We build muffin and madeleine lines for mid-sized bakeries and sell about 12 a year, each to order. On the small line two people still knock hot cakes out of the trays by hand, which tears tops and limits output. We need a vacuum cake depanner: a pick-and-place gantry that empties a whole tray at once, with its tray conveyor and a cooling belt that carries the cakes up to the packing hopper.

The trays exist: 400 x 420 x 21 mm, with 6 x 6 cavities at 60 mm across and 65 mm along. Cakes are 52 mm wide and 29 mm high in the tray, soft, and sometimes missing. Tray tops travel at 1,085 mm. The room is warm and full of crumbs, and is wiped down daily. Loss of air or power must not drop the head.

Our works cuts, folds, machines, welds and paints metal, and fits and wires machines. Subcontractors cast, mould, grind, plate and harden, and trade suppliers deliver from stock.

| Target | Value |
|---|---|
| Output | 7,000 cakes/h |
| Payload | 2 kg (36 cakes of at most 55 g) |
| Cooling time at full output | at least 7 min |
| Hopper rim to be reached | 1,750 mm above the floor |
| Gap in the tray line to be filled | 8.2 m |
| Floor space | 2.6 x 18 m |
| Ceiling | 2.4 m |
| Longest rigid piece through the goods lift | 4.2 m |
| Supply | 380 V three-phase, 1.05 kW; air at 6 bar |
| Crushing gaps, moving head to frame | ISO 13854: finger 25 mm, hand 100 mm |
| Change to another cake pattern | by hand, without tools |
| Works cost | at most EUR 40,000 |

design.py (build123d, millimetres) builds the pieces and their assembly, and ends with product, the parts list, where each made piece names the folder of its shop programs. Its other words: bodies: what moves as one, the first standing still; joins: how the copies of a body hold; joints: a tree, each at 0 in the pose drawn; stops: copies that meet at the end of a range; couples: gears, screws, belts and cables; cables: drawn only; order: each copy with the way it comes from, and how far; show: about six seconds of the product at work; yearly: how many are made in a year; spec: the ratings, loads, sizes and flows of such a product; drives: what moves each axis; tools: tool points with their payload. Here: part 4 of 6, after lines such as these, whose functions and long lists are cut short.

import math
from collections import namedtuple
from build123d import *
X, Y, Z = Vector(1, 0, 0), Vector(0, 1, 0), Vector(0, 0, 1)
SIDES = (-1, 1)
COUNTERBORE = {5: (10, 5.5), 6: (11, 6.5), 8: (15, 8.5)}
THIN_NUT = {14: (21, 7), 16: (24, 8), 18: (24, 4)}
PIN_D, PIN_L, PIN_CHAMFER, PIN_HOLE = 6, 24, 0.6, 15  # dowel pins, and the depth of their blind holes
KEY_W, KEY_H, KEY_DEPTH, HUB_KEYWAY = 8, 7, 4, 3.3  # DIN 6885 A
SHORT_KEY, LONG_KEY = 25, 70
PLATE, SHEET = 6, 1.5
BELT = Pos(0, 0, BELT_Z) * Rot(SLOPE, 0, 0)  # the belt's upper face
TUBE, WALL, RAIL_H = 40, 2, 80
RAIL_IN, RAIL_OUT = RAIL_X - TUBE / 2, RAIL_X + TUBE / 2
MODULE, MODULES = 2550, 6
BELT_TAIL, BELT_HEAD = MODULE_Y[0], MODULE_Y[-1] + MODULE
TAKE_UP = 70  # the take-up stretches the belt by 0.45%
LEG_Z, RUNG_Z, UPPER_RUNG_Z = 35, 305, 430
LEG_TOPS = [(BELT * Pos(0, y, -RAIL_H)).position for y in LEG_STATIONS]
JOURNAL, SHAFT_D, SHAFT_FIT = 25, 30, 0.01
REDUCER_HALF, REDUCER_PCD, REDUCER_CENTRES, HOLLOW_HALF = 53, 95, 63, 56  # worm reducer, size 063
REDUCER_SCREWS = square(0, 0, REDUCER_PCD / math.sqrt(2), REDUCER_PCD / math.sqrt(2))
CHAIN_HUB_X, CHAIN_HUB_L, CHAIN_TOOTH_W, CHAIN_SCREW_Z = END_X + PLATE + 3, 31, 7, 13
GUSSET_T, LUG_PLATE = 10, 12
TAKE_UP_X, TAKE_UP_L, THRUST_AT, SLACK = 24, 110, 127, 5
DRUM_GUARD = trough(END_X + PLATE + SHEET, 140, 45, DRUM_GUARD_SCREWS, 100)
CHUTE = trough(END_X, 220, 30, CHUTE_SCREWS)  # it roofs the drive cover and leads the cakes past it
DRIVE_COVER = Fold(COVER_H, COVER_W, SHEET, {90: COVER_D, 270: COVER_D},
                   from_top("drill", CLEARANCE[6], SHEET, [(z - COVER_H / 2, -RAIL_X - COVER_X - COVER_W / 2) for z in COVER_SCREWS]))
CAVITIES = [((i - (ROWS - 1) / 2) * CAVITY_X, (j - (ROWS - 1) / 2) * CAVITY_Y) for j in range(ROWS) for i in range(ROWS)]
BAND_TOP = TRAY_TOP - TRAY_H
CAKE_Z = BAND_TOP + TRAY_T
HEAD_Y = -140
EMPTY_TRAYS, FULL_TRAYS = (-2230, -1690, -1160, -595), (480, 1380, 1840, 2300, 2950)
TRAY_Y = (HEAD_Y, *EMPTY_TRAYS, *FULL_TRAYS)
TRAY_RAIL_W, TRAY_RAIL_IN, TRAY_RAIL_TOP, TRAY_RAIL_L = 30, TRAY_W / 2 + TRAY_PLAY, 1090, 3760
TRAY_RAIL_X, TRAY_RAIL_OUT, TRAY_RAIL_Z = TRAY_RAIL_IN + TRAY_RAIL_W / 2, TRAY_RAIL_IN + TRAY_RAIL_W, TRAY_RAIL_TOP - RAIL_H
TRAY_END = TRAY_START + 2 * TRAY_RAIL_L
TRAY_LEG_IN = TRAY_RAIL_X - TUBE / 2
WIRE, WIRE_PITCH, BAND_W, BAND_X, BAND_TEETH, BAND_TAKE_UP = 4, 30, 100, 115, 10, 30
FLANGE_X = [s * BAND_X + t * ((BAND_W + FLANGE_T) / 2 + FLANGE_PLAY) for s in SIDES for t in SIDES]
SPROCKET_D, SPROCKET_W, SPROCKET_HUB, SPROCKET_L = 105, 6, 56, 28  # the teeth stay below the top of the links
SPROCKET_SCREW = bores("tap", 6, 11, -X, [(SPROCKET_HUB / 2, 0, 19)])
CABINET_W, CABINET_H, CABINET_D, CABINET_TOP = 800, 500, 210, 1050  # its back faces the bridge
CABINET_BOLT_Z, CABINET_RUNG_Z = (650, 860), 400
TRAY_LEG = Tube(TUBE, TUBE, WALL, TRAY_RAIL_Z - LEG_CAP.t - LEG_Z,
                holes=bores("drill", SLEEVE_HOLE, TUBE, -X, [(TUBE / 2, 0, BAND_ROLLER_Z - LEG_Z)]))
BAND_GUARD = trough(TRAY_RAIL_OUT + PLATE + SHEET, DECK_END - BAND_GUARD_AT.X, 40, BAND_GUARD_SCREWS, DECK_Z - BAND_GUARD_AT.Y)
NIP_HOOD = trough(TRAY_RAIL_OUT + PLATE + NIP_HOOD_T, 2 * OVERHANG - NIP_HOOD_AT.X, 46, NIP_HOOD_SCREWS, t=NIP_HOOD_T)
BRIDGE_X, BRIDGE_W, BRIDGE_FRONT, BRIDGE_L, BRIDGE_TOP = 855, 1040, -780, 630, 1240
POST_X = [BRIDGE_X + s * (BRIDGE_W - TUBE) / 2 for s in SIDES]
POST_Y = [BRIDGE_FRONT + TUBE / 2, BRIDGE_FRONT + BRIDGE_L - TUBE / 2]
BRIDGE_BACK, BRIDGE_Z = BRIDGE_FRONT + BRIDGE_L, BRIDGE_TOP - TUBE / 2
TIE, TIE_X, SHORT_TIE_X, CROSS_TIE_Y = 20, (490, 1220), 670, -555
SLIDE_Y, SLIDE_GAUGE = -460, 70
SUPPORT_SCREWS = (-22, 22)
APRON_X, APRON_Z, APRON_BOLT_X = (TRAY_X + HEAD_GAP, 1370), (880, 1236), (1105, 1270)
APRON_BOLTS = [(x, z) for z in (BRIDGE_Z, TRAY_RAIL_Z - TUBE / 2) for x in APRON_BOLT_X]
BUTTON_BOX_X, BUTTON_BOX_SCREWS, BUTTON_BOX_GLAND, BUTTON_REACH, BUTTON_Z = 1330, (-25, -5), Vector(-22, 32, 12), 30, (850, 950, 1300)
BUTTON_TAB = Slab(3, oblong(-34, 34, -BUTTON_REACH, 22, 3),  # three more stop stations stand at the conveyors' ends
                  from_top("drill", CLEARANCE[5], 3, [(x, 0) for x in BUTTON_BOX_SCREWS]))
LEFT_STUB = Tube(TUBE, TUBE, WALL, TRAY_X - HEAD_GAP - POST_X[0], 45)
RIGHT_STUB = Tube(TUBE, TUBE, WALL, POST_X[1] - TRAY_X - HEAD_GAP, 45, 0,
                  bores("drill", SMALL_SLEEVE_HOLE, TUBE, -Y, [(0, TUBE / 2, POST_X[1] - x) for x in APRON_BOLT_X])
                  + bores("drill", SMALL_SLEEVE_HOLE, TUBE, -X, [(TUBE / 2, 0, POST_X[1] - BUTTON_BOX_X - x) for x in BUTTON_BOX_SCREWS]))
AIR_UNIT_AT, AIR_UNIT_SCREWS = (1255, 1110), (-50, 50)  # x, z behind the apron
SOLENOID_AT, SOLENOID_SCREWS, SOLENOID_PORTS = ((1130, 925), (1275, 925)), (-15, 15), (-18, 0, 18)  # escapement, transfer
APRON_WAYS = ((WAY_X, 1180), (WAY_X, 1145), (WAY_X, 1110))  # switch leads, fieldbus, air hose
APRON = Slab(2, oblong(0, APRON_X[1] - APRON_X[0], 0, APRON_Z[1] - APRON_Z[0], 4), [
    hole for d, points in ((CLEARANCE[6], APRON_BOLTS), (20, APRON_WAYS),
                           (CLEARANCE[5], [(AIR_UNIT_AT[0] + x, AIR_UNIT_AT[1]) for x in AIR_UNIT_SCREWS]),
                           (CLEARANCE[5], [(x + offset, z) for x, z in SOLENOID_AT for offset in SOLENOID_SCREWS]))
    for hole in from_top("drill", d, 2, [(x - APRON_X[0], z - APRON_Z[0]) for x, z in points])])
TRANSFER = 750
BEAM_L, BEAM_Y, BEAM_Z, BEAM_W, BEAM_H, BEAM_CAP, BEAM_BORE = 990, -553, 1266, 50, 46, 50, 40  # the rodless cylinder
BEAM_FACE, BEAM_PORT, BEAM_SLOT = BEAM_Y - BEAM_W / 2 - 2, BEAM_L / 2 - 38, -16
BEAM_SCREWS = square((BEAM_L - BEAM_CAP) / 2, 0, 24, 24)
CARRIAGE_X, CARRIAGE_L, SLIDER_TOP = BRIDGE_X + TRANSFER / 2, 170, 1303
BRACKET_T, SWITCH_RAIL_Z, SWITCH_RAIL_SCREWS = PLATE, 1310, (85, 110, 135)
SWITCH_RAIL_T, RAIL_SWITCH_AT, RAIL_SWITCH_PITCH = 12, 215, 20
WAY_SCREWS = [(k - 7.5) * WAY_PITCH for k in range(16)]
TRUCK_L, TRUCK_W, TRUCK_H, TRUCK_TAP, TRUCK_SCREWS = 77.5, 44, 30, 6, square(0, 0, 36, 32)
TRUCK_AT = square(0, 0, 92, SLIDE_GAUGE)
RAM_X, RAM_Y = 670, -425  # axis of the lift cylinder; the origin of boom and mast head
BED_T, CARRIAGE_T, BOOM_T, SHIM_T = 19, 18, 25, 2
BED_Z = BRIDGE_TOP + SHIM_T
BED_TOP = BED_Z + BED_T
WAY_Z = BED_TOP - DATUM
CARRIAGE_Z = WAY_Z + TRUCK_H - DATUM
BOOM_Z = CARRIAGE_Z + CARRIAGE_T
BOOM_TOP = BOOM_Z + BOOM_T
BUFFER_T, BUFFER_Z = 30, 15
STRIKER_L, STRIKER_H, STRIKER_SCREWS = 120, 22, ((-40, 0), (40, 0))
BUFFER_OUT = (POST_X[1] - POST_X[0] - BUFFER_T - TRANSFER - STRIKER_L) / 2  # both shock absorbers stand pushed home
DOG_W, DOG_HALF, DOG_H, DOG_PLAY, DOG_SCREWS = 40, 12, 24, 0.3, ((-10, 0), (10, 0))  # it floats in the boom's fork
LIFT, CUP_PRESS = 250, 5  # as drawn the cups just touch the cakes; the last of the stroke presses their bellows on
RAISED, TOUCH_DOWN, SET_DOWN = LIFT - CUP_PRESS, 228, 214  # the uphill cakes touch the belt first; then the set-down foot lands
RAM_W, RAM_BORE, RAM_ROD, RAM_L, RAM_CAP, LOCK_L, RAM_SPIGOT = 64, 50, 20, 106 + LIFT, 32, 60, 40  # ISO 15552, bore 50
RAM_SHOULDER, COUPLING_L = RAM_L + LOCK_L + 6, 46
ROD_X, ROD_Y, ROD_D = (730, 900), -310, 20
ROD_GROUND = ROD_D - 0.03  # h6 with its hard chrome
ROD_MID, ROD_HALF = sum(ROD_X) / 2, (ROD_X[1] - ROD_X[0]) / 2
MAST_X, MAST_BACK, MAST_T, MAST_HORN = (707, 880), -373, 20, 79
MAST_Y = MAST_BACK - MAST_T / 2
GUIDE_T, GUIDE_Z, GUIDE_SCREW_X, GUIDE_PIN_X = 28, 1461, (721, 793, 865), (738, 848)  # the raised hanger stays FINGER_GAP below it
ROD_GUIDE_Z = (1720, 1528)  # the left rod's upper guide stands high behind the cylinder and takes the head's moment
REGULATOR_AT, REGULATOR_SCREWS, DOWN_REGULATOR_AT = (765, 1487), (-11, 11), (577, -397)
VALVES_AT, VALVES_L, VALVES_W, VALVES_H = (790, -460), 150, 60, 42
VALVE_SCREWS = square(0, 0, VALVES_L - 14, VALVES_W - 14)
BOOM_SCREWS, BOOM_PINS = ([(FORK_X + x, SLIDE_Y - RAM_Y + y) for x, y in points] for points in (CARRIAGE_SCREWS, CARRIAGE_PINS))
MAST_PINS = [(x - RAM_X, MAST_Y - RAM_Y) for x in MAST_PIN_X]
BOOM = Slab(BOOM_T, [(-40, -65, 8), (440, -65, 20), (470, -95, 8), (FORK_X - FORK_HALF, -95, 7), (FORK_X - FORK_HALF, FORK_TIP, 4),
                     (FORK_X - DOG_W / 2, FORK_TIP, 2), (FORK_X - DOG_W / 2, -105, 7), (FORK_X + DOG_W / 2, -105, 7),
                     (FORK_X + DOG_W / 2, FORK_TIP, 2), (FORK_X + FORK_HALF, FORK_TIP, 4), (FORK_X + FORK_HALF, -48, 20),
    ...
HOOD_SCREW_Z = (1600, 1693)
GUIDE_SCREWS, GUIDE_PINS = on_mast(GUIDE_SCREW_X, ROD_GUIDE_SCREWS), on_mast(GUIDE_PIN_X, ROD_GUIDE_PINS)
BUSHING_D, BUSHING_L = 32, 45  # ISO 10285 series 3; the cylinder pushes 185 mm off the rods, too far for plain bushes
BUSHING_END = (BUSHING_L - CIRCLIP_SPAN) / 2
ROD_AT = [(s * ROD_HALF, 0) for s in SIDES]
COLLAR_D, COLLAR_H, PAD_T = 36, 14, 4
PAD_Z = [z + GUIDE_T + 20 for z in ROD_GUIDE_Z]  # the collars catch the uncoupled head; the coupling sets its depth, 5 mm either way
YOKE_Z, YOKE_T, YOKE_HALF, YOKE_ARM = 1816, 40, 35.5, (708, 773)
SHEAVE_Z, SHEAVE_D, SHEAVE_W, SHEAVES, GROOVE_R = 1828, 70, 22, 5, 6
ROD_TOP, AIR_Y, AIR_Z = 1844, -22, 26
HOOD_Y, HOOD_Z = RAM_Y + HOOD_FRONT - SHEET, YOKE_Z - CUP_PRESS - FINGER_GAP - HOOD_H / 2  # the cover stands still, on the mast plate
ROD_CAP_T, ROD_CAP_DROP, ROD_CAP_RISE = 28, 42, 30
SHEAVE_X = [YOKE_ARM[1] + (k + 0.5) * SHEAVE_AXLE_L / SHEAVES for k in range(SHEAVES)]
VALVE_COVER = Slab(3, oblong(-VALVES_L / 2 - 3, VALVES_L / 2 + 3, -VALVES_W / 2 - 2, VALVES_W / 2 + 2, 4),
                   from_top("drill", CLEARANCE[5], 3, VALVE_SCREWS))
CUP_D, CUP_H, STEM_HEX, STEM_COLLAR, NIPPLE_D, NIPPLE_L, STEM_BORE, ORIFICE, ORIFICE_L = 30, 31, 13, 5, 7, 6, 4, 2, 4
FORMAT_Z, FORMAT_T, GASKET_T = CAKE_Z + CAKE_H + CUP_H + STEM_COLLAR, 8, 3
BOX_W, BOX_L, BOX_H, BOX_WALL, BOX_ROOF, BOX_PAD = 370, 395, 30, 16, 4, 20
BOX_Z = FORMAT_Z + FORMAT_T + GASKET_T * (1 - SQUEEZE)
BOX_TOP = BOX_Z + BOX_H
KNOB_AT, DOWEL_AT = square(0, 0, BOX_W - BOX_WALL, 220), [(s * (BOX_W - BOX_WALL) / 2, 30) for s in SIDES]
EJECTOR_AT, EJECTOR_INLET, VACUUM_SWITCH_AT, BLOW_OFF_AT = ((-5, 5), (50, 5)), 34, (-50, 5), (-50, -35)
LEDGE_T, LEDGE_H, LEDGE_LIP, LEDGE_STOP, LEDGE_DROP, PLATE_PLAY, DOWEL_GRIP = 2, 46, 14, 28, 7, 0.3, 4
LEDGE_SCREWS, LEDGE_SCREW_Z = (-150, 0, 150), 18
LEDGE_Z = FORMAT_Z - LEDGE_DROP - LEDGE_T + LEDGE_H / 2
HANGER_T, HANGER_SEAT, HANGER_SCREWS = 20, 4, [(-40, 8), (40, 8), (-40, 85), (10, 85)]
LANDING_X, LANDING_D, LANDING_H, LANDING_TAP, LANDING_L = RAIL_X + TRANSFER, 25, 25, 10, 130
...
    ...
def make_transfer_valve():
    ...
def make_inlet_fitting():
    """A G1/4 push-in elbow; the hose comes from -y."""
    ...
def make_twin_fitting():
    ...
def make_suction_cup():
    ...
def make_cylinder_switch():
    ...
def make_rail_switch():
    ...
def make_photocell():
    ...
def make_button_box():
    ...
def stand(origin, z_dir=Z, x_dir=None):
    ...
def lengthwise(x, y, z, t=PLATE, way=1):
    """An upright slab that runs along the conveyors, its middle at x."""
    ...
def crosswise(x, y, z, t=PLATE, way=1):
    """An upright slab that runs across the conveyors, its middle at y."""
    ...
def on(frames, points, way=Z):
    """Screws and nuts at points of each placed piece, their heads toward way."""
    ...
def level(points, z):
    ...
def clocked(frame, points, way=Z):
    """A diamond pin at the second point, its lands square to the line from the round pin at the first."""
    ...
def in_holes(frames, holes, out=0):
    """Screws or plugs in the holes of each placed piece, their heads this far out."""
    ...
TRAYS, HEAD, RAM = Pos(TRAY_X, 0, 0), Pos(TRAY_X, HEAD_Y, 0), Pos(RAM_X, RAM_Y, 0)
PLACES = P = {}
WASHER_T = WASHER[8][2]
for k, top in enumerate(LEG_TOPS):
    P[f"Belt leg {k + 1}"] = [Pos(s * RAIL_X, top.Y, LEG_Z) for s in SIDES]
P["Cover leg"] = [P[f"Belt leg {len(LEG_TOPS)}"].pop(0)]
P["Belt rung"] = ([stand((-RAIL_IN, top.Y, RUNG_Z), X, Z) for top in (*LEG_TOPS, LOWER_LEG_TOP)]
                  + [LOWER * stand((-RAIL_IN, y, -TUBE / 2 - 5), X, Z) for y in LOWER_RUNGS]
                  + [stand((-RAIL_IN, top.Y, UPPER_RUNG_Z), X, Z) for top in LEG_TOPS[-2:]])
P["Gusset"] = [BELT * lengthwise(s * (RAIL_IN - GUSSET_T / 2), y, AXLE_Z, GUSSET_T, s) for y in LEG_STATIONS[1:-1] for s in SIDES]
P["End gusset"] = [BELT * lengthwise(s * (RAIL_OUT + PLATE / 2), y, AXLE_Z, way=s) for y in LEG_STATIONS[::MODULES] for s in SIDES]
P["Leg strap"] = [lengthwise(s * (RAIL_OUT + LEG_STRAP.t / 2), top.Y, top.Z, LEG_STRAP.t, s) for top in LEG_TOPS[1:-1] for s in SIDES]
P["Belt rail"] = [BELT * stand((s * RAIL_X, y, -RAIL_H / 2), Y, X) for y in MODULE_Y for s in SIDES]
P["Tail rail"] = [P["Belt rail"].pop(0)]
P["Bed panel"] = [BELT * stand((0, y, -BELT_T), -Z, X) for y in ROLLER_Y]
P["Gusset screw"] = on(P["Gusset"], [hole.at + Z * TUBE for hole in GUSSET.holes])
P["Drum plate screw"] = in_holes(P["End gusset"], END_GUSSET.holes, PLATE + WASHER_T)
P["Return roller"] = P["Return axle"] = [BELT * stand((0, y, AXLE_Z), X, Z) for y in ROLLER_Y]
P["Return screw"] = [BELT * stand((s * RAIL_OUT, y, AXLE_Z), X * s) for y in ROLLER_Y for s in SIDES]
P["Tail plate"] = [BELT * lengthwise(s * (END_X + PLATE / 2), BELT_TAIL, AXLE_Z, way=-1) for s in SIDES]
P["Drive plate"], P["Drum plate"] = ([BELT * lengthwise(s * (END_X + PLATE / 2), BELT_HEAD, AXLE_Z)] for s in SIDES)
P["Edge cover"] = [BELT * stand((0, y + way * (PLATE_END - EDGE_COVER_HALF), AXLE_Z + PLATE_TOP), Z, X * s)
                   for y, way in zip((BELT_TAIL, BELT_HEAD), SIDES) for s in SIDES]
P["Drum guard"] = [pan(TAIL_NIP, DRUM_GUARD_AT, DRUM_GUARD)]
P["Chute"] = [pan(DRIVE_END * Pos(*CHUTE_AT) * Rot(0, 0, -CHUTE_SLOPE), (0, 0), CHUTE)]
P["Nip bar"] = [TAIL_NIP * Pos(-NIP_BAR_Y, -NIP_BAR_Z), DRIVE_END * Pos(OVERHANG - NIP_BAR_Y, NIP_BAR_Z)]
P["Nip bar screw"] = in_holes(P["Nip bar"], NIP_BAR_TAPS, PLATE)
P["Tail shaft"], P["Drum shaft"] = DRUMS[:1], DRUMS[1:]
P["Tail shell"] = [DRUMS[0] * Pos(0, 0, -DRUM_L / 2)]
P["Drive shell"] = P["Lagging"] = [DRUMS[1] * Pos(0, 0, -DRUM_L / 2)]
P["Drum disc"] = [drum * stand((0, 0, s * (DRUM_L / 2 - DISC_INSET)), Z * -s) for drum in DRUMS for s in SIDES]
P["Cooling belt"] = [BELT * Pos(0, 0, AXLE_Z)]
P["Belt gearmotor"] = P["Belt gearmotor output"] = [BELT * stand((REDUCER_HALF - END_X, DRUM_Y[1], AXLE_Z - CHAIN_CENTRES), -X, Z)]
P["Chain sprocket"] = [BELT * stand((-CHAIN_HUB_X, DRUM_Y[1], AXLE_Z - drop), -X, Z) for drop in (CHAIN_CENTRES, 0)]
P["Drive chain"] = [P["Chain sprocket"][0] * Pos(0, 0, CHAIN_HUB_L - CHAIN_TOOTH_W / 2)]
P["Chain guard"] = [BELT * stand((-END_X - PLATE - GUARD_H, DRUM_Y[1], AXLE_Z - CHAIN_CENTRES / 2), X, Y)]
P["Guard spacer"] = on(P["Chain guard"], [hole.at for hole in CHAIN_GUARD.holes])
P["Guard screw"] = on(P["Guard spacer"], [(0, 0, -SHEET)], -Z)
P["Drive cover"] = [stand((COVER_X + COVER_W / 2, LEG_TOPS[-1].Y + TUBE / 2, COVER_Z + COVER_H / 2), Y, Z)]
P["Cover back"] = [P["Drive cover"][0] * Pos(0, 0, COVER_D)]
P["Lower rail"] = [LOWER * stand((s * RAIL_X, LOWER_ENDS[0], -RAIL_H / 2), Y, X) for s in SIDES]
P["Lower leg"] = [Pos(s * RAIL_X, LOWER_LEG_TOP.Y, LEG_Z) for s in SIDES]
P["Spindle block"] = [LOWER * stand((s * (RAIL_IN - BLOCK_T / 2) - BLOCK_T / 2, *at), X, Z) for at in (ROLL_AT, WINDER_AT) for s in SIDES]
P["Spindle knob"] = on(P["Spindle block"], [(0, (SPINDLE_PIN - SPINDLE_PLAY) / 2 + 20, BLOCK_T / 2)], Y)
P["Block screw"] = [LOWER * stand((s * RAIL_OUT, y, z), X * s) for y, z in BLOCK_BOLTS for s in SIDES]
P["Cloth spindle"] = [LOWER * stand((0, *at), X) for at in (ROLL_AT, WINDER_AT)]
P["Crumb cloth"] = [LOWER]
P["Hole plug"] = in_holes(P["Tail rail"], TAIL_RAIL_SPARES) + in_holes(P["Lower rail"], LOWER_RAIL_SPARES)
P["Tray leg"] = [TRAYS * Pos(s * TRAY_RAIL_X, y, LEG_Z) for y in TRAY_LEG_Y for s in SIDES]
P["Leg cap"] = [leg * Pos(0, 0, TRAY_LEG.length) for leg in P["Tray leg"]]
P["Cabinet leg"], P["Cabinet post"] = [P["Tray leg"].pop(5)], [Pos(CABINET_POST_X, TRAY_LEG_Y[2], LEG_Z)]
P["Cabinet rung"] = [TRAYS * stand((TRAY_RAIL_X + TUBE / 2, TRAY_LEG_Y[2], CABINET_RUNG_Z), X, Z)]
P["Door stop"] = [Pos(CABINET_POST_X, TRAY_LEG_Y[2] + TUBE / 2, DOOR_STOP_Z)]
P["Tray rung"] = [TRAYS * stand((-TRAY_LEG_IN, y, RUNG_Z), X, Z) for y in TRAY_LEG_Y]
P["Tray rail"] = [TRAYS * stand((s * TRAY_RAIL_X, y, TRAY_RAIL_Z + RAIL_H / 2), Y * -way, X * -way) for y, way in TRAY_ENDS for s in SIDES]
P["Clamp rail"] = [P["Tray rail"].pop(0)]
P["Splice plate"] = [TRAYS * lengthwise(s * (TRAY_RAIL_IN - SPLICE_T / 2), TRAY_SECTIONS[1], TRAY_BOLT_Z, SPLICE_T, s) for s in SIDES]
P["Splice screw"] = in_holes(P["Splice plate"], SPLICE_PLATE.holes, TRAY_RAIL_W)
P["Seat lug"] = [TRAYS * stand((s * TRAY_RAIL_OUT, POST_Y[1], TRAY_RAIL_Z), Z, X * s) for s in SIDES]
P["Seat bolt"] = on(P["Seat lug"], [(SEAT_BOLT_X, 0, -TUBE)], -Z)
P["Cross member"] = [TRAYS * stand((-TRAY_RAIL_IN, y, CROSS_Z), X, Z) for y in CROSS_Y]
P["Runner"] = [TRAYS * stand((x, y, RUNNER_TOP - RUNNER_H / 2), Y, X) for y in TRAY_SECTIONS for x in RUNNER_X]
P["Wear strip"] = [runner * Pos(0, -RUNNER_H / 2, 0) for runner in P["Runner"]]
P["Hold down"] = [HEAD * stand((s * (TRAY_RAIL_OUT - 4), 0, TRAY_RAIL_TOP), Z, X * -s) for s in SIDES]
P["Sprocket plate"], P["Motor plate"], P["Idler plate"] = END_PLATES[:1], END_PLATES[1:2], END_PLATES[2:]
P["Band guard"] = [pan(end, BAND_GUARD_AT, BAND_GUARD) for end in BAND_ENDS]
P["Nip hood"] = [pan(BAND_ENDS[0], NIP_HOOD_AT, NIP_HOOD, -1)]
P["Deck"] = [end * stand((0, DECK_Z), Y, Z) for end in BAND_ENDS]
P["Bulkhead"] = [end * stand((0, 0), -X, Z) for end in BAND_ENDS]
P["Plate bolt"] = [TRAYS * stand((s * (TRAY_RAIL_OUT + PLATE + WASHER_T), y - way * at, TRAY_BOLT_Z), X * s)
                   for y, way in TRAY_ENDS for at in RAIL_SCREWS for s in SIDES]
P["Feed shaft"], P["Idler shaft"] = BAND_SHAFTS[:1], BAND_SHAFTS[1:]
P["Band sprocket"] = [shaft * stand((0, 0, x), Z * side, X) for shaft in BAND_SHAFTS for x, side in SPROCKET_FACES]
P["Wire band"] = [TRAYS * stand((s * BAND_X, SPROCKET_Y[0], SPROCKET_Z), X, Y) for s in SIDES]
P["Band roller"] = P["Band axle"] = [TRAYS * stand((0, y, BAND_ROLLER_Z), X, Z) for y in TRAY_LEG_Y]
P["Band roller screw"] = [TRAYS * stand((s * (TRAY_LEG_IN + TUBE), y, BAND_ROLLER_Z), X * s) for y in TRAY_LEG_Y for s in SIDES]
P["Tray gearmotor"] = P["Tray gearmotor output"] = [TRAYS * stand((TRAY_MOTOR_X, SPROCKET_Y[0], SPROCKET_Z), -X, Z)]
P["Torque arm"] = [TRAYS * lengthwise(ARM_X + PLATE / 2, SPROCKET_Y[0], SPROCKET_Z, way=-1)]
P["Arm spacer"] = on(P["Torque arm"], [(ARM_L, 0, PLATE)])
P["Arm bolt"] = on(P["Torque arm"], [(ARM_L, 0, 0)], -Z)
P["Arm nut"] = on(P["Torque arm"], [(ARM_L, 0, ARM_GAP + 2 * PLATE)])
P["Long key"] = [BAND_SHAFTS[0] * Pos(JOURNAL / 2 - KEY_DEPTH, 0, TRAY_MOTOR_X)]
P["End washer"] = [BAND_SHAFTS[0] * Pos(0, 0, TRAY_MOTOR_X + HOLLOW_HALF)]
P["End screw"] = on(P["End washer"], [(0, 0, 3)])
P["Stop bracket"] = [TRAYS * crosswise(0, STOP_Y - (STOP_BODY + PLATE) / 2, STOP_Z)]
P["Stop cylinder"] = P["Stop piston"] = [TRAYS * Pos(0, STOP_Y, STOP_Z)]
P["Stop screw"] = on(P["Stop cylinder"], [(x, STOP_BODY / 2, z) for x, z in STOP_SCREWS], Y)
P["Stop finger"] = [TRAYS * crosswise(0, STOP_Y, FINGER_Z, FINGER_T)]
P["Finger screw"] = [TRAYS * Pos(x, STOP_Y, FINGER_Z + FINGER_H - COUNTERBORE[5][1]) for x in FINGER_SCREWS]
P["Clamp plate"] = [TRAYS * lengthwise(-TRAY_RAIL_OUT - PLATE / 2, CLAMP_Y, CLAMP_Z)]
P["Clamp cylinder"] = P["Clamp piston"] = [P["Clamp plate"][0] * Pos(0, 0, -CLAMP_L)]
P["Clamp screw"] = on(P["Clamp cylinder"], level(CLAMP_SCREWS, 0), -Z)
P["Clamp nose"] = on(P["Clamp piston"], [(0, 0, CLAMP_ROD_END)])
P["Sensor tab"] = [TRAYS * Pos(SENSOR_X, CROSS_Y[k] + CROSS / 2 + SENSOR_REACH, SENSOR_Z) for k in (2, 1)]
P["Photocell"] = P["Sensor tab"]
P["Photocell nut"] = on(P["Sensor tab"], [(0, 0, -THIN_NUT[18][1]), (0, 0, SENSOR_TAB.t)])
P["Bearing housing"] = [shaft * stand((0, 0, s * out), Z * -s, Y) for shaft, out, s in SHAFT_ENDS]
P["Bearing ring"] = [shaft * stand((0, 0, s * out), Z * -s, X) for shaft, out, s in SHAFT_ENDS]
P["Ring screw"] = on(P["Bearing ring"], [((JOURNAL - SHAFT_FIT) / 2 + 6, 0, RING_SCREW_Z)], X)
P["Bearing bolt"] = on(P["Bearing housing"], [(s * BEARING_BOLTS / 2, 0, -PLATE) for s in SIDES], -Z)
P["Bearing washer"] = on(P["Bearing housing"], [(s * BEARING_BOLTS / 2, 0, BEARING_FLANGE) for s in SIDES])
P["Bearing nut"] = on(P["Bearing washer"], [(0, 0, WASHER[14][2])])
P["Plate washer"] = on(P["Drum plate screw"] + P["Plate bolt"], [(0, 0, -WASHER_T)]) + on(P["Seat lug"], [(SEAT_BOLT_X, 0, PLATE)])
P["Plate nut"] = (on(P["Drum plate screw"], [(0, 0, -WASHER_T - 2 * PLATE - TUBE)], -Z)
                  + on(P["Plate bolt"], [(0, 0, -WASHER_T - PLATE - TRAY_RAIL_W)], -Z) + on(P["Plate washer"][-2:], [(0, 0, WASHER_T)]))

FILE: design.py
P["Nip guard screw"] = (in_holes(P["Drum guard"], DRUM_GUARD.holes) + in_holes(P["Band guard"], BAND_GUARD.holes)
                        + in_holes(P["Nip hood"], NIP_HOOD.holes) + on(in_holes(P["Chute"], CHUTE.holes), [(0, 0, -SHEET)], -Z))
TAKE_UPS = [*(BELT * stand((s * RAIL_OUT, BELT_TAIL + THRUST_AT + TAKE_UP, -RAIL_H / 2), Y, X * s) for s in SIDES),
            *(TRAYS * stand((s * TRAY_RAIL_OUT, TRAY_END - THRUST_AT - BAND_TAKE_UP, TRAY_RAIL_Z + RAIL_H / 2), -Y, X * s) for s in SIDES)]
P["Thrust block"] = [place * Pos(plates * PLATE, 0, -LUG_PLATE) for place, plates in zip(TAKE_UPS, (2, 2, 1, 1))]
P["Take-up lug"] = [place * Pos(0, 0, LUG_PLATE) for place in TAKE_UPS]
P["Take-up screw"] = [place * Pos(TAKE_UP_X, 0, TAKE_UP_L) for place in TAKE_UPS]
P["Take-up nut"] = [lug * Pos(TAKE_UP_X, 0, LUG_PLATE) for lug in P["Take-up lug"]]
P["Key"] = ([hub * Pos(JOURNAL / 2 - KEY_DEPTH, 0, CHAIN_HUB_L / 2) for hub in P["Chain sprocket"]]
            + [hub * Pos(SHAFT_D / 2 - KEY_DEPTH, 0, SPROCKET_L / 2) for hub in P["Band sprocket"]])
P["Hub screw"] = (on(P["Chain sprocket"], [(JOURNAL / 2 - KEY_DEPTH + KEY_H + 10, 0, CHAIN_SCREW_Z)], X)
                  + on(P["Band sprocket"], [SPROCKET_SCREW[0].at], X))
P["Reducer screw"] = on(P["Belt gearmotor"] + P["Tray gearmotor"], level(REDUCER_SCREWS, REDUCER_HALF + PLATE))

# bridge
P["Bridge front tube"] = [stand((POST_X[0], POST_Y[0], BRIDGE_Z), X, -Z)]
P["Bridge side"] = [stand((x, POST_Y[0], BRIDGE_Z), Y, Z * -s) for x, s in zip(POST_X, SIDES)]
P["Left stub"] = [stand((POST_X[0], POST_Y[1], BRIDGE_Z), X, Z)]
P["Right stub"] = [stand((POST_X[1], POST_Y[1], BRIDGE_Z), -X, -Z)]
P["Bridge leg"] = [Pos(x, y, LEG_Z) for y in POST_Y for x in POST_X]
P["Bridge rung"] = [stand((POST_X[0] + TUBE / 2, y, RUNG_Z), X, Z) for y in POST_Y]
P["Bridge strut"] = [stand((x, BRIDGE_FRONT + TUBE, RUNG_Z), Y, X) for x in POST_X]
P["Bearer"] = [stand((POST_X[0] + TUBE / 2, POST_Y[1], TRAY_RAIL_Z - TUBE / 2), X, Z)]
P["Long tie"] = [stand((x, BRIDGE_FRONT + TUBE, BRIDGE_TOP - TIE / 2), Y, X) for x in TIE_X]
P["Cross tie"] = [stand((TIE_X[0] + TIE / 2, CROSS_TIE_Y, BRIDGE_TOP - TIE / 2), X, Z)]
P["Short tie"] = [stand((SHORT_TIE_X, BRIDGE_FRONT + TUBE, BRIDGE_TOP - TIE / 2), Y, X)]
P["Inner bracket"], P["Outer bracket"] = (
    [crosswise(BRIDGE_X + s * BRIDGE_W / 2, BEAM_FACE - BRACKET_T / 2, BRIDGE_TOP, BRACKET_T, -s)] for s in SIDES)
APRON_BACK = BRIDGE_BACK + APRON.t
P["Apron"] = [crosswise(APRON_X[0], BRIDGE_BACK + APRON.t / 2, APRON_Z[0], APRON.t)]
P["Grommet"] = [stand((x, BRIDGE_BACK, z), Y) for x, z in APRON_WAYS]
P["Panel bolt"] = ([stand((x, BRIDGE_BACK - TUBE, z), -Y) for x, z in APRON_BOLTS]
                   + on(P["Drive cover"], [hole.at - Z * (SHEET + TUBE) for hole in DRIVE_COVER.holes], -Z))
P["Panel nut"] = [stand((x, APRON_BACK, z), Y) for x, z in APRON_BOLTS] + on(P["Drive cover"], [hole.at for hole in DRIVE_COVER.holes])
P["Air unit"] = [Pos(AIR_UNIT_AT[0], APRON_BACK, AIR_UNIT_AT[1])]
P["Escapement valve"], P["Transfer valve"] = ([Pos(x, APRON_BACK, z)] for x, z in SOLENOID_AT)
P["Apron screw"] = (on(P["Air unit"], [(x, -APRON.t, 0) for x in AIR_UNIT_SCREWS], -Y)
                    + on(P["Escapement valve"] + P["Transfer valve"], [(x, -APRON.t, 0) for x in SOLENOID_SCREWS], -Y))
P["Button tab"] = [leg * stand(way * (TUBE / 2 + BUTTON_REACH) + Z * (z - LEG_Z), Z, way.cross(Z))
                   for leg, way, z in zip((P["Tray leg"][1], P["Belt leg 1"][0], P["Belt leg 7"][0]), (X, -X, Y), BUTTON_Z)]
P["Button box"] = [Pos(BUTTON_BOX_X, POST_Y[1], BRIDGE_TOP), *(tab * Pos(0, 0, BUTTON_TAB.t) for tab in P["Button tab"])]
P["Button box screw"] = on(P["Button box"][:1], [(x, 0, -TUBE) for x in BUTTON_BOX_SCREWS], -Z)
P["Button tab screw"] = on(P["Button tab"], [(x, 0, 0) for x in BUTTON_BOX_SCREWS], -Z)
LEGS = [*(f"Belt leg {k + 1}" for k in range(len(LEG_TOPS))), "Cover leg", "Lower leg", "Tray leg", "Cabinet leg", "Cabinet post", "Bridge leg"]
P["Leg insert"] = [place for leg in LEGS for place in P[leg]]
P["Foot"] = [place * Pos(0, 0, -LEG_Z) for place in P["Leg insert"]]
P["Tube cap"] = [place * stand((0, 0, tube.length), -Z, X)
                 for place, tube in ((P["Left stub"][0], LEFT_STUB), (P["Right stub"][0], RIGHT_STUB), (P["Cabinet post"][0], TRAY_LEG))]
P["Belt rail cap"] = P["Tail rail"] + P["Belt rail"][:1] + [rail * stand((0, 0, MODULE), -Z, X) for rail in P["Belt rail"][-2:]]
P["Tray rail cap"] = P["Clamp rail"] + P["Tray rail"]

# transfer slide
P["Transfer cylinder"] = [stand((BRIDGE_X, BEAM_Y, BEAM_Z), X, Z)]
P["Transfer piston"] = [stand((CARRIAGE_X, BEAM_Y, BEAM_Z), X, Z)]
P["Bracket screw"] = [stand((BRIDGE_X + s * x, BEAM_FACE - BRACKET_T, BEAM_Z + z), -Y) for s in SIDES for x, z in BEAM_SCREWS]
P["Switch rail"] = [crosswise(BRIDGE_X - BRIDGE_W / 2, BEAM_FACE + SWITCH_RAIL_T / 2, SWITCH_RAIL_Z, SWITCH_RAIL_T)]
P["Switch rail screw"] = on(P["Switch rail"], [(x, 0, SWITCH_RAIL_T + BRACKET_T) for x in SWITCH_RAIL_SCREWS])
P["Rail switch"] = [P["Switch rail"][0] * Pos(RAIL_SWITCH_AT, 0, SWITCH_RAIL_T)]
P["Rail switch screw"] = on(P["Rail switch"], [(0, 0, 10), (RAIL_SWITCH_PITCH, 0, 10)])
P["Bed shim"] = [Pos(x, SLIDE_Y, BRIDGE_TOP) for x in (*POST_X, *TIE_X)]
P["Slide bed"] = [Pos(BRIDGE_X, SLIDE_Y, BED_Z)]
P["Tie screw"] = [stand((x, SLIDE_Y, BRIDGE_TOP - TIE), -Z) for x in TIE_X]
P["Guide rail"] = [Pos(BRIDGE_X, SLIDE_Y + s * SLIDE_GAUGE / 2, WAY_Z) for s in SIDES]
P["Guide rail screw"] = on(P["Guide rail"], [(x, 0, 9) for x in WAY_SCREWS])
P["Guide block"] = [Pos(CARRIAGE_X + x, SLIDE_Y + y, WAY_Z) for x, y in TRUCK_AT]
P["Guide block screw"] = on(P["Guide block"], level(TRUCK_SCREWS, BOOM_Z - WAY_Z - COUNTERBORE[5][1]))
P["Carriage plate"] = [Pos(CARRIAGE_X, SLIDE_Y, CARRIAGE_Z)]
P["Striker"] = [P["Carriage plate"][0] * Pos(0, 0, -STRIKER_H)]
P["Striker screw"] = on(P["Carriage plate"], level(STRIKER_SCREWS, CARRIAGE_T - COUNTERBORE[8][1]))
P["Buffer block"] = [lengthwise(x, SLIDE_Y, BED_TOP, BUFFER_T, -s) for x, s in zip(POST_X, SIDES)]
P["Support screw"] = [stand((x, SLIDE_Y + y, BRIDGE_TOP - TUBE), -Z) for x in POST_X for y in SUPPORT_SCREWS]
P["Shock absorber"] = on(P["Buffer block"], [(0, BUFFER_Z, BUFFER_T + BUFFER_OUT)])
P["Shock absorber nut"] = on(P["Buffer block"], [(0, BUFFER_Z, BUFFER_T)])
P["Drive dog"] = [Pos(CARRIAGE_X, BEAM_Y, SLIDER_TOP)]
P["Dog screw"] = on(P["Drive dog"], level(DOG_SCREWS, DOG_H - COUNTERBORE[6][1]))

# boom and mast
P["Boom"] = [RAM * Pos(0, 0, BOOM_Z)]
P["Boom screw"] = on(P["Boom"], level(BOOM_SCREWS, BOOM_T - COUNTERBORE[8][1]))
P["Mast screw"] = on(P["Boom"], [hole.at + Z * hole.depth for hole in BOOM.holes if hole.kind == "flat" and hole.way == Z], -Z)
P["Lift cylinder"], P["Lift piston"] = [RAM * Pos(0, 0, BOOM_TOP)], [RAM * Pos(0, 0, BOOM_TOP + CUP_PRESS)]
P["Mast plate"] = [crosswise(MAST_X[0], MAST_BACK - MAST_T / 2, BOOM_TOP, MAST_T)]
P["Guide plate"] = [Pos(ROD_MID, ROD_Y, GUIDE_Z)]
P["Rod guide"] = [stand((x, ROD_Y, z + GUIDE_T * (s < 0)), Z * s, X * s) for s, x, z in zip(SIDES, ROD_X, ROD_GUIDE_Z)]
P["Guide screw"] = on(P["Mast plate"], level(GUIDE_SCREWS, MAST_T))
# Guide plate, mast plate and boom each sit on a round pin and a diamond pin, which takes up the error in the holes' distance
P["Locating pin"] = (on(P["Mast plate"], level(GUIDE_PINS[:1] + GUIDE_PINS[2:], -PIN_L / 2))
                     + on(P["Boom"], level(MAST_PINS[:1], BOOM_T - PIN_L / 2) + level(BOOM_PINS[:1], -PIN_L / 2)))
P["Diamond pin"] = [clocked(P["Mast plate"][0], level(GUIDE_PINS[:2], 0), -Z), clocked(P["Boom"][0], level(MAST_PINS, BOOM_T)),
                    clocked(P["Boom"][0], level(BOOM_PINS, 0))]
P["Ball bushing"] = [Pos(x, ROD_Y, z + GUIDE_T + BUSHING_END - BUSHING_L) for x, z in zip(ROD_X * 2, (GUIDE_Z, GUIDE_Z, *ROD_GUIDE_Z))]
P["Circlip"] = [ring for bushing in P["Ball bushing"]
                for ring in (bushing * Pos(0, 0, BUSHING_L - BUSHING_END), bushing * stand((0, 0, BUSHING_END), -Z, -X))]
P["Valve island"] = [Pos(*VALVES_AT, BOOM_TOP)]
P["Valve cover"] = [Pos(*VALVES_AT, BOOM_TOP + VALVES_H)]
P["Valve screw"] = on(P["Valve cover"], level(VALVE_SCREWS, VALVE_COVER.t))
P["Suction regulator"] = [stand((REGULATOR_AT[0], MAST_BACK - MAST_T, REGULATOR_AT[1]), -Y, X)]
P["Down regulator"] = [Pos(*DOWN_REGULATOR_AT, BOOM_TOP)]
P["Regulator screw"] = on(P["Suction regulator"] + P["Down regulator"], [(x, x, 30) for x in REGULATOR_SCREWS])
P["Cylinder switch"] = [*(P["Lift cylinder"][0] * stand((10, 1 - RAM_W / 2, RAM_CAP + 15 + z), Z, -Y) for z in (0, LIFT)),
                        P["Lift cylinder"][0] * stand((-10, 1 - RAM_W / 2, RAM_CAP + 15 + CUP_PRESS + SET_DOWN), Z, -Y),
                        *(stand((CARRIAGE_X - x, BEAM_Y + BEAM_W / 2, BEAM_Z + BEAM_SLOT), X, Y) for x in (0, TRANSFER)),
                        P["Stop cylinder"][0] * Pos(30, 0, 43)]
P["Lift rod"] = [Pos(x, ROD_Y, ROD_Z) for x in ROD_X]
P["Buffer pad"] = [Pos(x, ROD_Y, z) for x, z in zip(ROD_X, PAD_Z)]
P["Stop collar"] = [pad * stand((0, 0, PAD_T), Z, Y) for pad in P["Buffer pad"]]
P["Collar screw"] = on(P["Stop collar"], [(ROD_GROUND / 2 + 8, 0, COLLAR_H / 2)], X)

P["Mast head"] = P["Floating coupling"] = [RAM * Pos(0, 0, YOKE_Z)]
P["Rod nut"] = [RAM * Pos(0, 0, YOKE_Z - COUPLING_L - THIN_NUT[16][1])]
P["Inlet fitting"], P["Twin fitting"] = ([P["Mast head"][0] * stand((s * YOKE_HALF, AIR_Y, AIR_Z), X * s, Y * s)] for s in SIDES)
P["Mast cover"] = [stand((RAM_X, HOOD_Y, HOOD_Z), Y, X)]
P["Mast cover screw"] = [stand((MAST_X[0] - SHEET, MAST_Y, z), -X) for z in HOOD_SCREW_Z]
P["Sheave axle"] = [stand((YOKE_ARM[1], ROD_Y, SHEAVE_Z), X)]
P["Hose sheave"] = [stand((x, ROD_Y, SHEAVE_Z), X) for x in SHEAVE_X]
P["Rod cap"] = [lengthwise(ROD_X[1], ROD_Y, SHEAVE_Z, ROD_CAP_T)]
P["Long axle screw"] = [stand((YOKE_ARM[0], ROD_Y, SHEAVE_Z), -X)]
P["Short axle screw"] = on(P["Rod cap"], [(0, 0, ROD_CAP_T)])

# vacuum head
P["Hanger"] = [Pos(ROD_MID, ROD_Y, BOX_TOP)]
P["Rod screw"] = on(P["Hanger"], level(ROD_AT, COUNTERBORE[8][1]), -Z)
P["Hanger screw"] = on(P["Hanger"], level(HANGER_SCREWS, HANGER_T - COUNTERBORE[6][1]))
P["Set-down foot"] = [Pos(LANDING_X, ROD_Y, LANDING_Z)]
P["Set-down screw"] = on(P["Set-down foot"], [(0, 0, LANDING_H - LANDING_TAP + LANDING_L)])
P["Set-down nut"] = [stand((LANDING_X, ROD_Y, BOX_TOP), -Z)]
P["Vacuum box"] = [HEAD * Pos(0, 0, BOX_Z)]
P["Gasket"] = [HEAD * Pos(0, 0, BOX_Z - GASKET_T)]
P["Left ledge"], P["Right ledge"] = ([HEAD * stand((s * (BOX_W / 2 + LEDGE_T), -LEDGE_T / 2, LEDGE_Z), X * -s, -Z)] for s in SIDES)
P["Ledge screw"] = [HEAD * stand((s * (BOX_W / 2 + LEDGE_T), y, BOX_Z + LEDGE_SCREW_Z), X * s) for s in SIDES for y in LEDGE_SCREWS]
P["Format plate"] = [HEAD * Pos(0, 0, FORMAT_Z)]
P["Dowel"] = on([HEAD], level(DOWEL_AT, FORMAT_Z + FORMAT_T - DOWEL_GRIP))
P["Plate knob"] = on([HEAD], level(KNOB_AT, BOX_TOP))
P["Cup stem"] = on([HEAD], level(CAVITIES, FORMAT_Z))
P["Suction cup"] = on([HEAD], level(CAVITIES, FORMAT_Z - STEM_COLLAR))
P["Ejector"] = [HEAD * Pos(x, y, BOX_TOP) for x, y in EJECTOR_AT]
P["Vacuum switch"] = [HEAD * Pos(*VACUUM_SWITCH_AT, BOX_TOP)]
P["Inlet fitting"].append(HEAD * Pos(*BLOW_OFF_AT, BOX_TOP))

# cabinet
P["Cabinet body"] = P["Cabinet door"] = [CABINET]
P["Cabinet spacer"] = [CABINET * stand((s * CABINET_W / 2, CABINET_Z - z, CABINET_BOLT_D), X * s) for z in CABINET_BOLT_Z for s in SIDES]
P["Cabinet bolt"] = on(P["Cabinet spacer"], [(0, 0, CABINET_GAP + TUBE)])
P["Cabinet washer"] = on(P["Cabinet spacer"], [(0, 0, -SHEET)], -Z)
P["Cabinet nut"] = on(P["Cabinet washer"], [(0, 0, CABINET_WASHER.length)])
P["Chassis"] = [CABINET * Pos(0, 0, STANDOFF_H)]
P["Chassis screw"] = on([CABINET], level(STANDOFFS, DIN_Z))
P["DIN rail"] = [CABINET * Pos(0, y, DIN_Z) for y in DIN_Y]
P["DIN rail screw"] = on(P["DIN rail"], [(x, 0, 1) for x in DIN_SCREWS])
P["DIN rail nut"] = on(P["DIN rail"], [(x, 0, -CHASSIS_T) for x in DIN_SCREWS], -Z)
for name, device in DEVICES.items():
    P[name] = [P["DIN rail"][device.rail] * Pos(x, 0, 0) for x in device.places]
for name, size in (("Gland", 16), ("Small gland", 12)):
    P[name] = on([CABINET], [(x, CABINET_H / 2, GLAND_Z) for x, needed in zip(GLAND_X, GLAND_SIZES) if needed == size], Y)
    P[name + " nut"] = on(P[name], [(0, 0, -SHEET)], -Z)
P["Push button"] = on([CABINET], [(CABINET_W / 2, *at) for at in PUSH_AT], X)
P["Isolator"], P["Stop button"] = ([CABINET * stand((CABINET_W / 2, *at), X, Z)] for at in (ISOLATOR_AT, BUTTON_AT))
P["Switch nut"] = on(P["Isolator"] + P["Stop button"] + P["Push button"], [(0, 0, -SHEET)], -Z)
P["Filter fan"], P["Outlet grille"] = [CABINET * stand(FAN_AT, Y, X)], [CABINET * Pos(OUTLET_AT)]
P["Vent screw"] = on(P["Filter fan"] + P["Outlet grille"], level(VENT_SCREWS, -SHEET), -Z)
P["Earth tab"] = [leg * Pos(0, TUBE / 2 + 18, z) for leg, z in ((P["Cabinet leg"][0], 400), (P["Belt leg 3"][1], 150))]
EARTH_FACES = [(CABINET * stand(EARTH_AT - Y * SHEET, -Y, X), SHEET), (CABINET * stand(BOND_AT, Y, -X), SHEET),
               (CABINET * stand(DOOR_EARTH_AT - Z * SHEET, -Z, -X), SHEET),
               *((tab * stand(Z * EARTH_TAB.t, Z, Y), EARTH_TAB.t) for tab in P["Earth tab"]),
               (CABINET * stand(HINGE_EARTH_AT - Y * SHEET, -Y, -X), SHEET)]
P["Earth stud"] = [face * stand((0, 0, -t), -Z) for face, t in EARTH_FACES]
P["Earth lock washer"], P["Earth lug"], P["Earth nut"] = (
    [face * Pos(0, 0, z) for face, _ in EARTH_FACES] for z in (0, EARTH_WASHER_T, EARTH_WASHER_T + LUG_T))
P["Air plug"] = [stand((POST_X[1] + 8, 100, 11), Y)]
P["Mains plug"] = [stand((CABINET_X + GLAND_X[-1], CABINET_Y + 600, PLUG_D / 2), Y)]

# sleeves
P["Sleeve"] = on(P["Drum plate screw"], [(0, 0, -WASHER_T - 2 * PLATE - TUBE)]) + on(
    [screw for name in ("Gusset screw", "Return screw", "Block screw", "Band roller screw", "Cabinet bolt", "Support screw", "Seat bolt")
     for screw in P[name]], [(0, 0, -TUBE)])
P["Short sleeve"] = on(P["Plate bolt"], [(0, 0, -WASHER_T - PLATE - TRAY_RAIL_W)]) + on(P["Splice screw"], [(0, 0, -TRAY_RAIL_W)])
P["Rod sleeve"] = on(P["Clamp plate"], [(0, 0, PLATE)])
P["Small sleeve"] = on(P["Panel bolt"] + P["Button box screw"], [(0, 0, -TUBE)])

# trays and cakes
P["Tray"] = [TRAYS * Pos(0, y, BAND_TOP) for y in TRAY_Y]
P["Trayful of cakes"] = [TRAYS * Pos(0, y, CAKE_Z) for y in (HEAD_Y, *FULL_TRAYS)]
P["Cooling cakes"] = [BELT]


def copies(name, piece):
    return [place * piece for place in PLACES[name]]


if __name__ == "__main__":
    assembly = Compound(children=[
        *copies("Belt leg 1", make_belt_leg(0)),  # Belt leg 1
        *copies("Belt leg 2", make_belt_leg(1)),  # Belt leg 2
        *copies("Belt leg 3", make_belt_leg(2)),  # Belt leg 3
        *copies("Belt leg 4", make_belt_leg(3)),  # Belt leg 4
        *copies("Belt leg 5", make_belt_leg(4)),  # Belt leg 5
        *copies("Belt leg 6", make_belt_leg(5)),  # Belt leg 6
        *copies("Belt leg 7", make_belt_leg(6)),  # Belt leg 7
        *copies("Cover leg", make_cover_leg()),  # Cover leg
        *copies("Belt rung", make_belt_rung()),  # Belt rung
        *copies("Gusset", make_gusset()),  # Gusset
        *copies("End gusset", make_end_gusset()),  # End gusset
        *copies("Leg strap", make_leg_strap()),  # Leg strap
        *copies("Belt rail", make_belt_rail()),  # Belt rail
        *copies("Tail rail", make_tail_rail()),  # Tail rail
        *copies("Bed panel", make_bed_panel()),  # Bed panel
        *copies("Gusset screw", make_fastener("Gusset screw")),  # Gusset screw
        *copies("Drum plate screw", make_fastener("Drum plate screw")),  # Drum plate screw
        *copies("Return roller", make_roller(RAIL_IN)),  # Return roller
        *copies("Return axle", make_roller_axle(RAIL_IN)),  # Return axle
        *copies("Return screw", make_fastener("Return screw")),  # Return screw
        *copies("Tail plate", make_tail_plate()),  # Tail plate
        *copies("Drive plate", make_drive_plate()),  # Drive plate
        *copies("Drum plate", make_drum_plate()),  # Drum plate
        *copies("Edge cover", make_edge_cover()),  # Edge cover
        *copies("Drum guard", make_drum_guard()),  # Drum guard
        *copies("Chute", make_chute()),  # Chute
        *copies("Nip bar", make_nip_bar()),  # Nip bar
        *copies("Nip bar screw", make_fastener("Nip bar screw")),  # Nip bar screw
        *copies("Tail shaft", make_tail_shaft()),  # Tail shaft
        *copies("Drum shaft", make_drum_shaft()),  # Drum shaft
        *copies("Tail shell", make_tail_shell()),  # Tail shell
        *copies("Drive shell", make_drive_shell()),  # Drive shell
        *copies("Lagging", make_lagging()),  # Lagging
        *copies("Drum disc", make_drum_disc()),  # Drum disc
        *copies("Cooling belt", make_cooling_belt()),  # Cooling belt
        *copies("Belt gearmotor", make_gearmotor(140, 215)),  # Belt gearmotor
        *copies("Belt gearmotor output", make_reducer_output(False)),  # Belt gearmotor output
        *copies("Chain sprocket", make_chain_sprocket()),  # Chain sprocket
        *copies("Drive chain", make_drive_chain()),  # Drive chain
        *copies("Chain guard", make_chain_guard()),  # Chain guard
        *copies("Guard spacer", make_guard_spacer()),  # Guard spacer
        *copies("Guard screw", make_fastener("Guard screw")),  # Guard screw
        *copies("Drive cover", make_drive_cover()),  # Drive cover
        *copies("Cover back", make_cover_back()),  # Cover back
        *copies("Lower rail", make_lower_rail()),  # Lower rail
        *copies("Lower leg", make_lower_leg()),  # Lower leg
        *copies("Spindle block", make_spindle_block()),  # Spindle block
        *copies("Spindle knob", make_star_knob(20)),  # Spindle knob
        *copies("Block screw", make_fastener("Block screw")),  # Block screw
        *copies("Cloth spindle", make_cloth_spindle()),  # Cloth spindle
        *copies("Crumb cloth", make_crumb_cloth()),  # Crumb cloth
        *copies("Hole plug", make_hole_plug()),  # Hole plug
        *copies("Tray leg", make_tray_leg()),  # Tray leg
        *copies("Leg cap", make_leg_cap()),  # Leg cap
        *copies("Cabinet leg", make_cabinet_leg()),  # Cabinet leg
        *copies("Cabinet post", make_cabinet_post()),  # Cabinet post
        *copies("Cabinet rung", make_cabinet_rung()),  # Cabinet rung
        *copies("Tray rung", make_tray_rung()),  # Tray rung
        *copies("Tray rail", make_tray_rail()),  # Tray rail
        *copies("Clamp rail", make_clamp_rail()),  # Clamp rail
        *copies("Splice plate", make_splice_plate()),  # Splice plate
        *copies("Splice screw", make_fastener("Splice screw")),  # Splice screw
        *copies("Seat lug", make_seat_lug()),  # Seat lug
        *copies("Seat bolt", make_fastener("Seat bolt")),  # Seat bolt
        *copies("Cross member", make_cross_member()),  # Cross member
        *copies("Runner", make_runner()),  # Runner
        *copies("Wear strip", make_wear_strip()),  # Wear strip
        *copies("Hold down", make_hold_down()),  # Hold down
        *copies("Sprocket plate", make_sprocket_plate()),  # Sprocket plate
        *copies("Motor plate", make_motor_plate()),  # Motor plate
        *copies("Idler plate", make_idler_plate()),  # Idler plate
        *copies("Band guard", make_band_guard()),  # Band guard
        *copies("Nip hood", make_nip_hood()),  # Nip hood
        *copies("Deck", make_deck()),  # Deck
        *copies("Bulkhead", make_bulkhead()),  # Bulkhead
        *copies("Plate bolt", make_fastener("Plate bolt")),  # Plate bolt
        *copies("Feed shaft", make_feed_shaft()),  # Feed shaft
        *copies("Idler shaft", make_idler_shaft()),  # Idler shaft
        *copies("Band sprocket", make_band_sprocket()),  # Band sprocket
        *copies("Wire band", make_wire_band()),  # Wire band
        *copies("Band roller", make_roller(TRAY_LEG_IN, FLANGE_X)),  # Band roller
        *copies("Band axle", make_roller_axle(TRAY_LEG_IN)),  # Band axle
        *copies("Band roller screw", make_fastener("Band roller screw")),  # Band roller screw
        *copies("Tray gearmotor", make_gearmotor(158, 290)),  # Tray gearmotor
        *copies("Tray gearmotor output", make_reducer_output(True)),  # Tray gearmotor output
        *copies("Torque arm", make_torque_arm()),  # Torque arm
        *copies("Arm spacer", make_arm_spacer()),  # Arm spacer

        *copies("Arm bolt", make_fastener("Arm bolt")),  # Arm bolt
        *copies("Arm nut", make_fastener("Arm nut")),  # Arm nut
        *copies("Long key", make_key(LONG_KEY)),  # Long key
        *copies("End washer", make_end_washer()),  # End washer
        *copies("End screw", make_fastener("End screw")),  # End screw
        *copies("Stop bracket", make_stop_bracket()),  # Stop bracket
        *copies("Stop cylinder", make_stop_cylinder()),  # Stop cylinder
        *copies("Stop piston", make_stop_piston()),  # Stop piston
        *copies("Stop screw", make_fastener("Stop screw")),  # Stop screw
        *copies("Stop finger", make_stop_finger()),  # Stop finger
        *copies("Finger screw", make_fastener("Finger screw")),  # Finger screw
        *copies("Clamp plate", make_clamp_plate()),  # Clamp plate
        *copies("Clamp cylinder", make_clamp_cylinder()),  # Clamp cylinder
        *copies("Clamp piston", make_clamp_piston()),  # Clamp piston
        *copies("Clamp screw", make_fastener("Clamp screw")),  # Clamp screw
        *copies("Clamp nose", make_clamp_nose()),  # Clamp nose
        *copies("Sensor tab", make_sensor_tab()),  # Sensor tab
        *copies("Photocell", make_photocell()),  # Photocell
        *copies("Photocell nut", make_nut(18, THIN_NUT[18])),  # Photocell nut
        *copies("Bearing housing", make_bearing_housing()),  # Bearing housing
        *copies("Bearing ring", make_bearing_ring()),  # Bearing ring
        *copies("Ring screw", make_fastener("Ring screw")),  # Ring screw
        *copies("Bearing bolt", make_fastener("Bearing bolt")),  # Bearing bolt
        *copies("Bearing washer", make_fastener("Bearing washer")),  # Bearing washer
        *copies("Bearing nut", make_fastener("Bearing nut")),  # Bearing nut
        *copies("Plate washer", make_fastener("Plate washer")),  # Plate washer
        *copies("Plate nut", make_fastener("Plate nut")),  # Plate nut
        *copies("Nip guard screw", make_fastener("Nip guard screw")),  # Nip guard screw
        *copies("Thrust block", make_thrust_block()),  # Thrust block
        *copies("Take-up lug", make_take_up_lug()),  # Take-up lug
        *copies("Take-up screw", make_fastener("Take-up screw")),  # Take-up screw
        *copies("Take-up nut", make_fastener("Take-up nut")),  # Take-up nut
        *copies("Key", make_key(SHORT_KEY)),  # Key
        *copies("Hub screw", make_fastener("Hub screw")),  # Hub screw
        *copies("Reducer screw", make_fastener("Reducer screw")),  # Reducer screw
        *copies("Bridge front tube", make_bridge_front_tube()),  # Bridge front tube
        *copies("Bridge side", make_bridge_side()),  # Bridge side
        *copies("Left stub", make_left_stub()),  # Left stub
        *copies("Right stub", make_right_stub()),  # Right stub
        *copies("Bridge leg", make_bridge_leg()),  # Bridge leg
        *copies("Bridge rung", make_bridge_rung()),  # Bridge rung
        *copies("Bridge strut", make_bridge_strut()),  # Bridge strut
        *copies("Bearer", make_bearer()),  # Bearer
        *copies("Long tie", make_long_tie()),  # Long tie
        *copies("Cross tie", make_cross_tie()),  # Cross tie
        *copies("Short tie", make_short_tie()),  # Short tie
        *copies("Inner bracket", make_inner_bracket()),  # Inner bracket
        *copies("Outer bracket", make_outer_bracket()),  # Outer bracket
        *copies("Apron", make_apron()),  # Apron
        *copies("Grommet", make_grommet()),  # Grommet
        *copies("Panel bolt", make_fastener("Panel bolt")),  # Panel bolt
        *copies("Panel nut", make_fastener("Panel nut")),  # Panel nut
        *copies("Air unit", make_air_unit()),  # Air unit
        *copies("Escapement valve", make_escapement_valve()),  # Escapement valve
        *copies("Transfer valve", make_transfer_valve()),  # Transfer valve
        *copies("Apron screw", make_fastener("Apron screw")),  # Apron screw
        *copies("Button tab", make_button_tab()),  # Button tab
        *copies("Button box", make_button_box()),  # Button box
        *copies("Button box screw", make_fastener("Button box screw")),  # Button box screw
        *copies("Button tab screw", make_fastener("Button tab screw")),  # Button tab screw
        *copies("Leg insert", make_plug(TUBE, TUBE, 30, 16)),  # Leg insert
        *copies("Foot", make_foot()),  # Foot
        *copies("Tube cap", make_plug(TUBE, TUBE)),  # Tube cap
        *copies("Belt rail cap", make_plug(TUBE, RAIL_H)),  # Belt rail cap
        *copies("Tray rail cap", make_plug(TRAY_RAIL_W, RAIL_H)),  # Tray rail cap
        *copies("Transfer cylinder", make_transfer_cylinder()),  # Transfer cylinder
        *copies("Transfer piston", make_transfer_piston()),  # Transfer piston
        *copies("Bracket screw", make_fastener("Bracket screw")),  # Bracket screw
        *copies("Switch rail", make_switch_rail()),  # Switch rail
        *copies("Switch rail screw", make_fastener("Switch rail screw")),  # Switch rail screw
        *copies("Rail switch", make_rail_switch()),  # Rail switch
        *copies("Rail switch screw", make_fastener("Rail switch screw")),  # Rail switch screw
        *copies("Bed shim", make_bed_shim()),  # Bed shim
        *copies("Slide bed", make_slide_bed()),  # Slide bed
        *copies("Tie screw", make_fastener("Tie screw")),  # Tie screw
        *copies("Guide rail", make_guide_rail()),  # Guide rail
        *copies("Guide rail screw", make_fastener("Guide rail screw")),  # Guide rail screw
        *copies("Guide block", make_guide_block()),  # Guide block
        *copies("Guide block screw", make_fastener("Guide block screw")),  # Guide block screw
        *copies("Carriage plate", make_carriage_plate()),  # Carriage plate
        *copies("Striker", make_striker()),  # Striker
        *copies("Striker screw", make_fastener("Striker screw")),  # Striker screw
        *copies("Buffer block", make_buffer_block()),  # Buffer block
        *copies("Support screw", make_fastener("Support screw")),  # Support screw
        *copies("Shock absorber", make_shock_absorber()),  # Shock absorber
        *copies("Shock absorber nut", make_fastener("Shock absorber nut")),  # Shock absorber nut
        *copies("Drive dog", make_drive_dog()),  # Drive dog
        *copies("Dog screw", make_fastener("Dog screw")),  # Dog screw
        *copies("Boom", make_boom()),  # Boom
        *copies("Boom screw", make_fastener("Boom screw")),  # Boom screw
        *copies("Mast screw", make_fastener("Mast screw")),  # Mast screw
        *copies("Lift cylinder", make_lift_cylinder()),  # Lift cylinder
        *copies("Lift piston", make_lift_piston()),  # Lift piston
        *copies("Mast plate", make_mast_plate()),  # Mast plate
        *copies("Guide plate", make_guide_plate()),  # Guide plate
        *copies("Rod guide", make_rod_guide()),  # Rod guide
        *copies("Guide screw", make_fastener("Guide screw")),  # Guide screw
        *copies("Locating pin", make_dowel()),  # Locating pin
        *copies("Diamond pin", make_diamond_pin()),  # Diamond pin
        *copies("Ball bushing", make_ball_bushing()),  # Ball bushing
        *copies("Circlip", make_circlip()),  # Circlip
        *copies("Valve island", make_valve_island()),  # Valve island
        *copies("Valve cover", make_valve_cover()),  # Valve cover
        *copies("Valve screw", make_fastener("Valve screw")),  # Valve screw
        *copies("Suction regulator", make_suction_regulator()),  # Suction regulator
        *copies("Down regulator", make_down_regulator()),  # Down regulator
        *copies("Regulator screw", make_fastener("Regulator screw")),  # Regulator screw
        *copies("Cylinder switch", make_cylinder_switch()),  # Cylinder switch
        *copies("Lift rod", make_lift_rod()),  # Lift rod
        *copies("Buffer pad", make_buffer_pad()),  # Buffer pad
        *copies("Stop collar", make_stop_collar()),  # Stop collar
        *copies("Collar screw", make_fastener("Collar screw")),  # Collar screw
        *copies("Mast head", make_mast_head()),  # Mast head
        *copies("Floating coupling", make_floating_coupling()),  # Floating coupling
        *copies("Rod nut", make_fastener("Rod nut")),  # Rod nut
        *copies("Inlet fitting", make_inlet_fitting()),  # Inlet fitting
        *copies("Twin fitting", make_twin_fitting()),  # Twin fitting
        *copies("Mast cover", make_mast_cover()),  # Mast cover
        *copies("Mast cover screw", make_fastener("Mast cover screw")),  # Mast cover screw
        *copies("Sheave axle", make_sheave_axle()),  # Sheave axle
        *copies("Hose sheave", make_hose_sheave()),  # Hose sheave
        *copies("Rod cap", make_rod_cap()),  # Rod cap
        *copies("Long axle screw", make_fastener("Long axle screw")),  # Long axle screw
        *copies("Short axle screw", make_fastener("Short axle screw")),  # Short axle screw
        *copies("Hanger", make_hanger()),  # Hanger
        *copies("Rod screw", make_fastener("Rod screw")),  # Rod screw
        *copies("Hanger screw", make_fastener("Hanger screw")),  # Hanger screw
        *copies("Set-down foot", make_set_down_foot()),  # Set-down foot
        *copies("Set-down screw", make_fastener("Set-down screw")),  # Set-down screw
        *copies("Set-down nut", make_fastener("Set-down nut")),  # Set-down nut
        *copies("Vacuum box", make_vacuum_box()),  # Vacuum box
        *copies("Gasket", make_gasket()),  # Gasket
        *copies("Left ledge", make_left_ledge()),  # Left ledge
        *copies("Right ledge", make_right_ledge()),  # Right ledge
        *copies("Ledge screw", make_fastener("Ledge screw")),  # Ledge screw
        *copies("Format plate", make_format_plate()),  # Format plate
        *copies("Dowel", make_dowel()),  # Dowel
        *copies("Plate knob", make_star_knob(45)),  # Plate knob
        *copies("Cup stem", make_cup_stem()),  # Cup stem
        *copies("Suction cup", make_suction_cup()),  # Suction cup
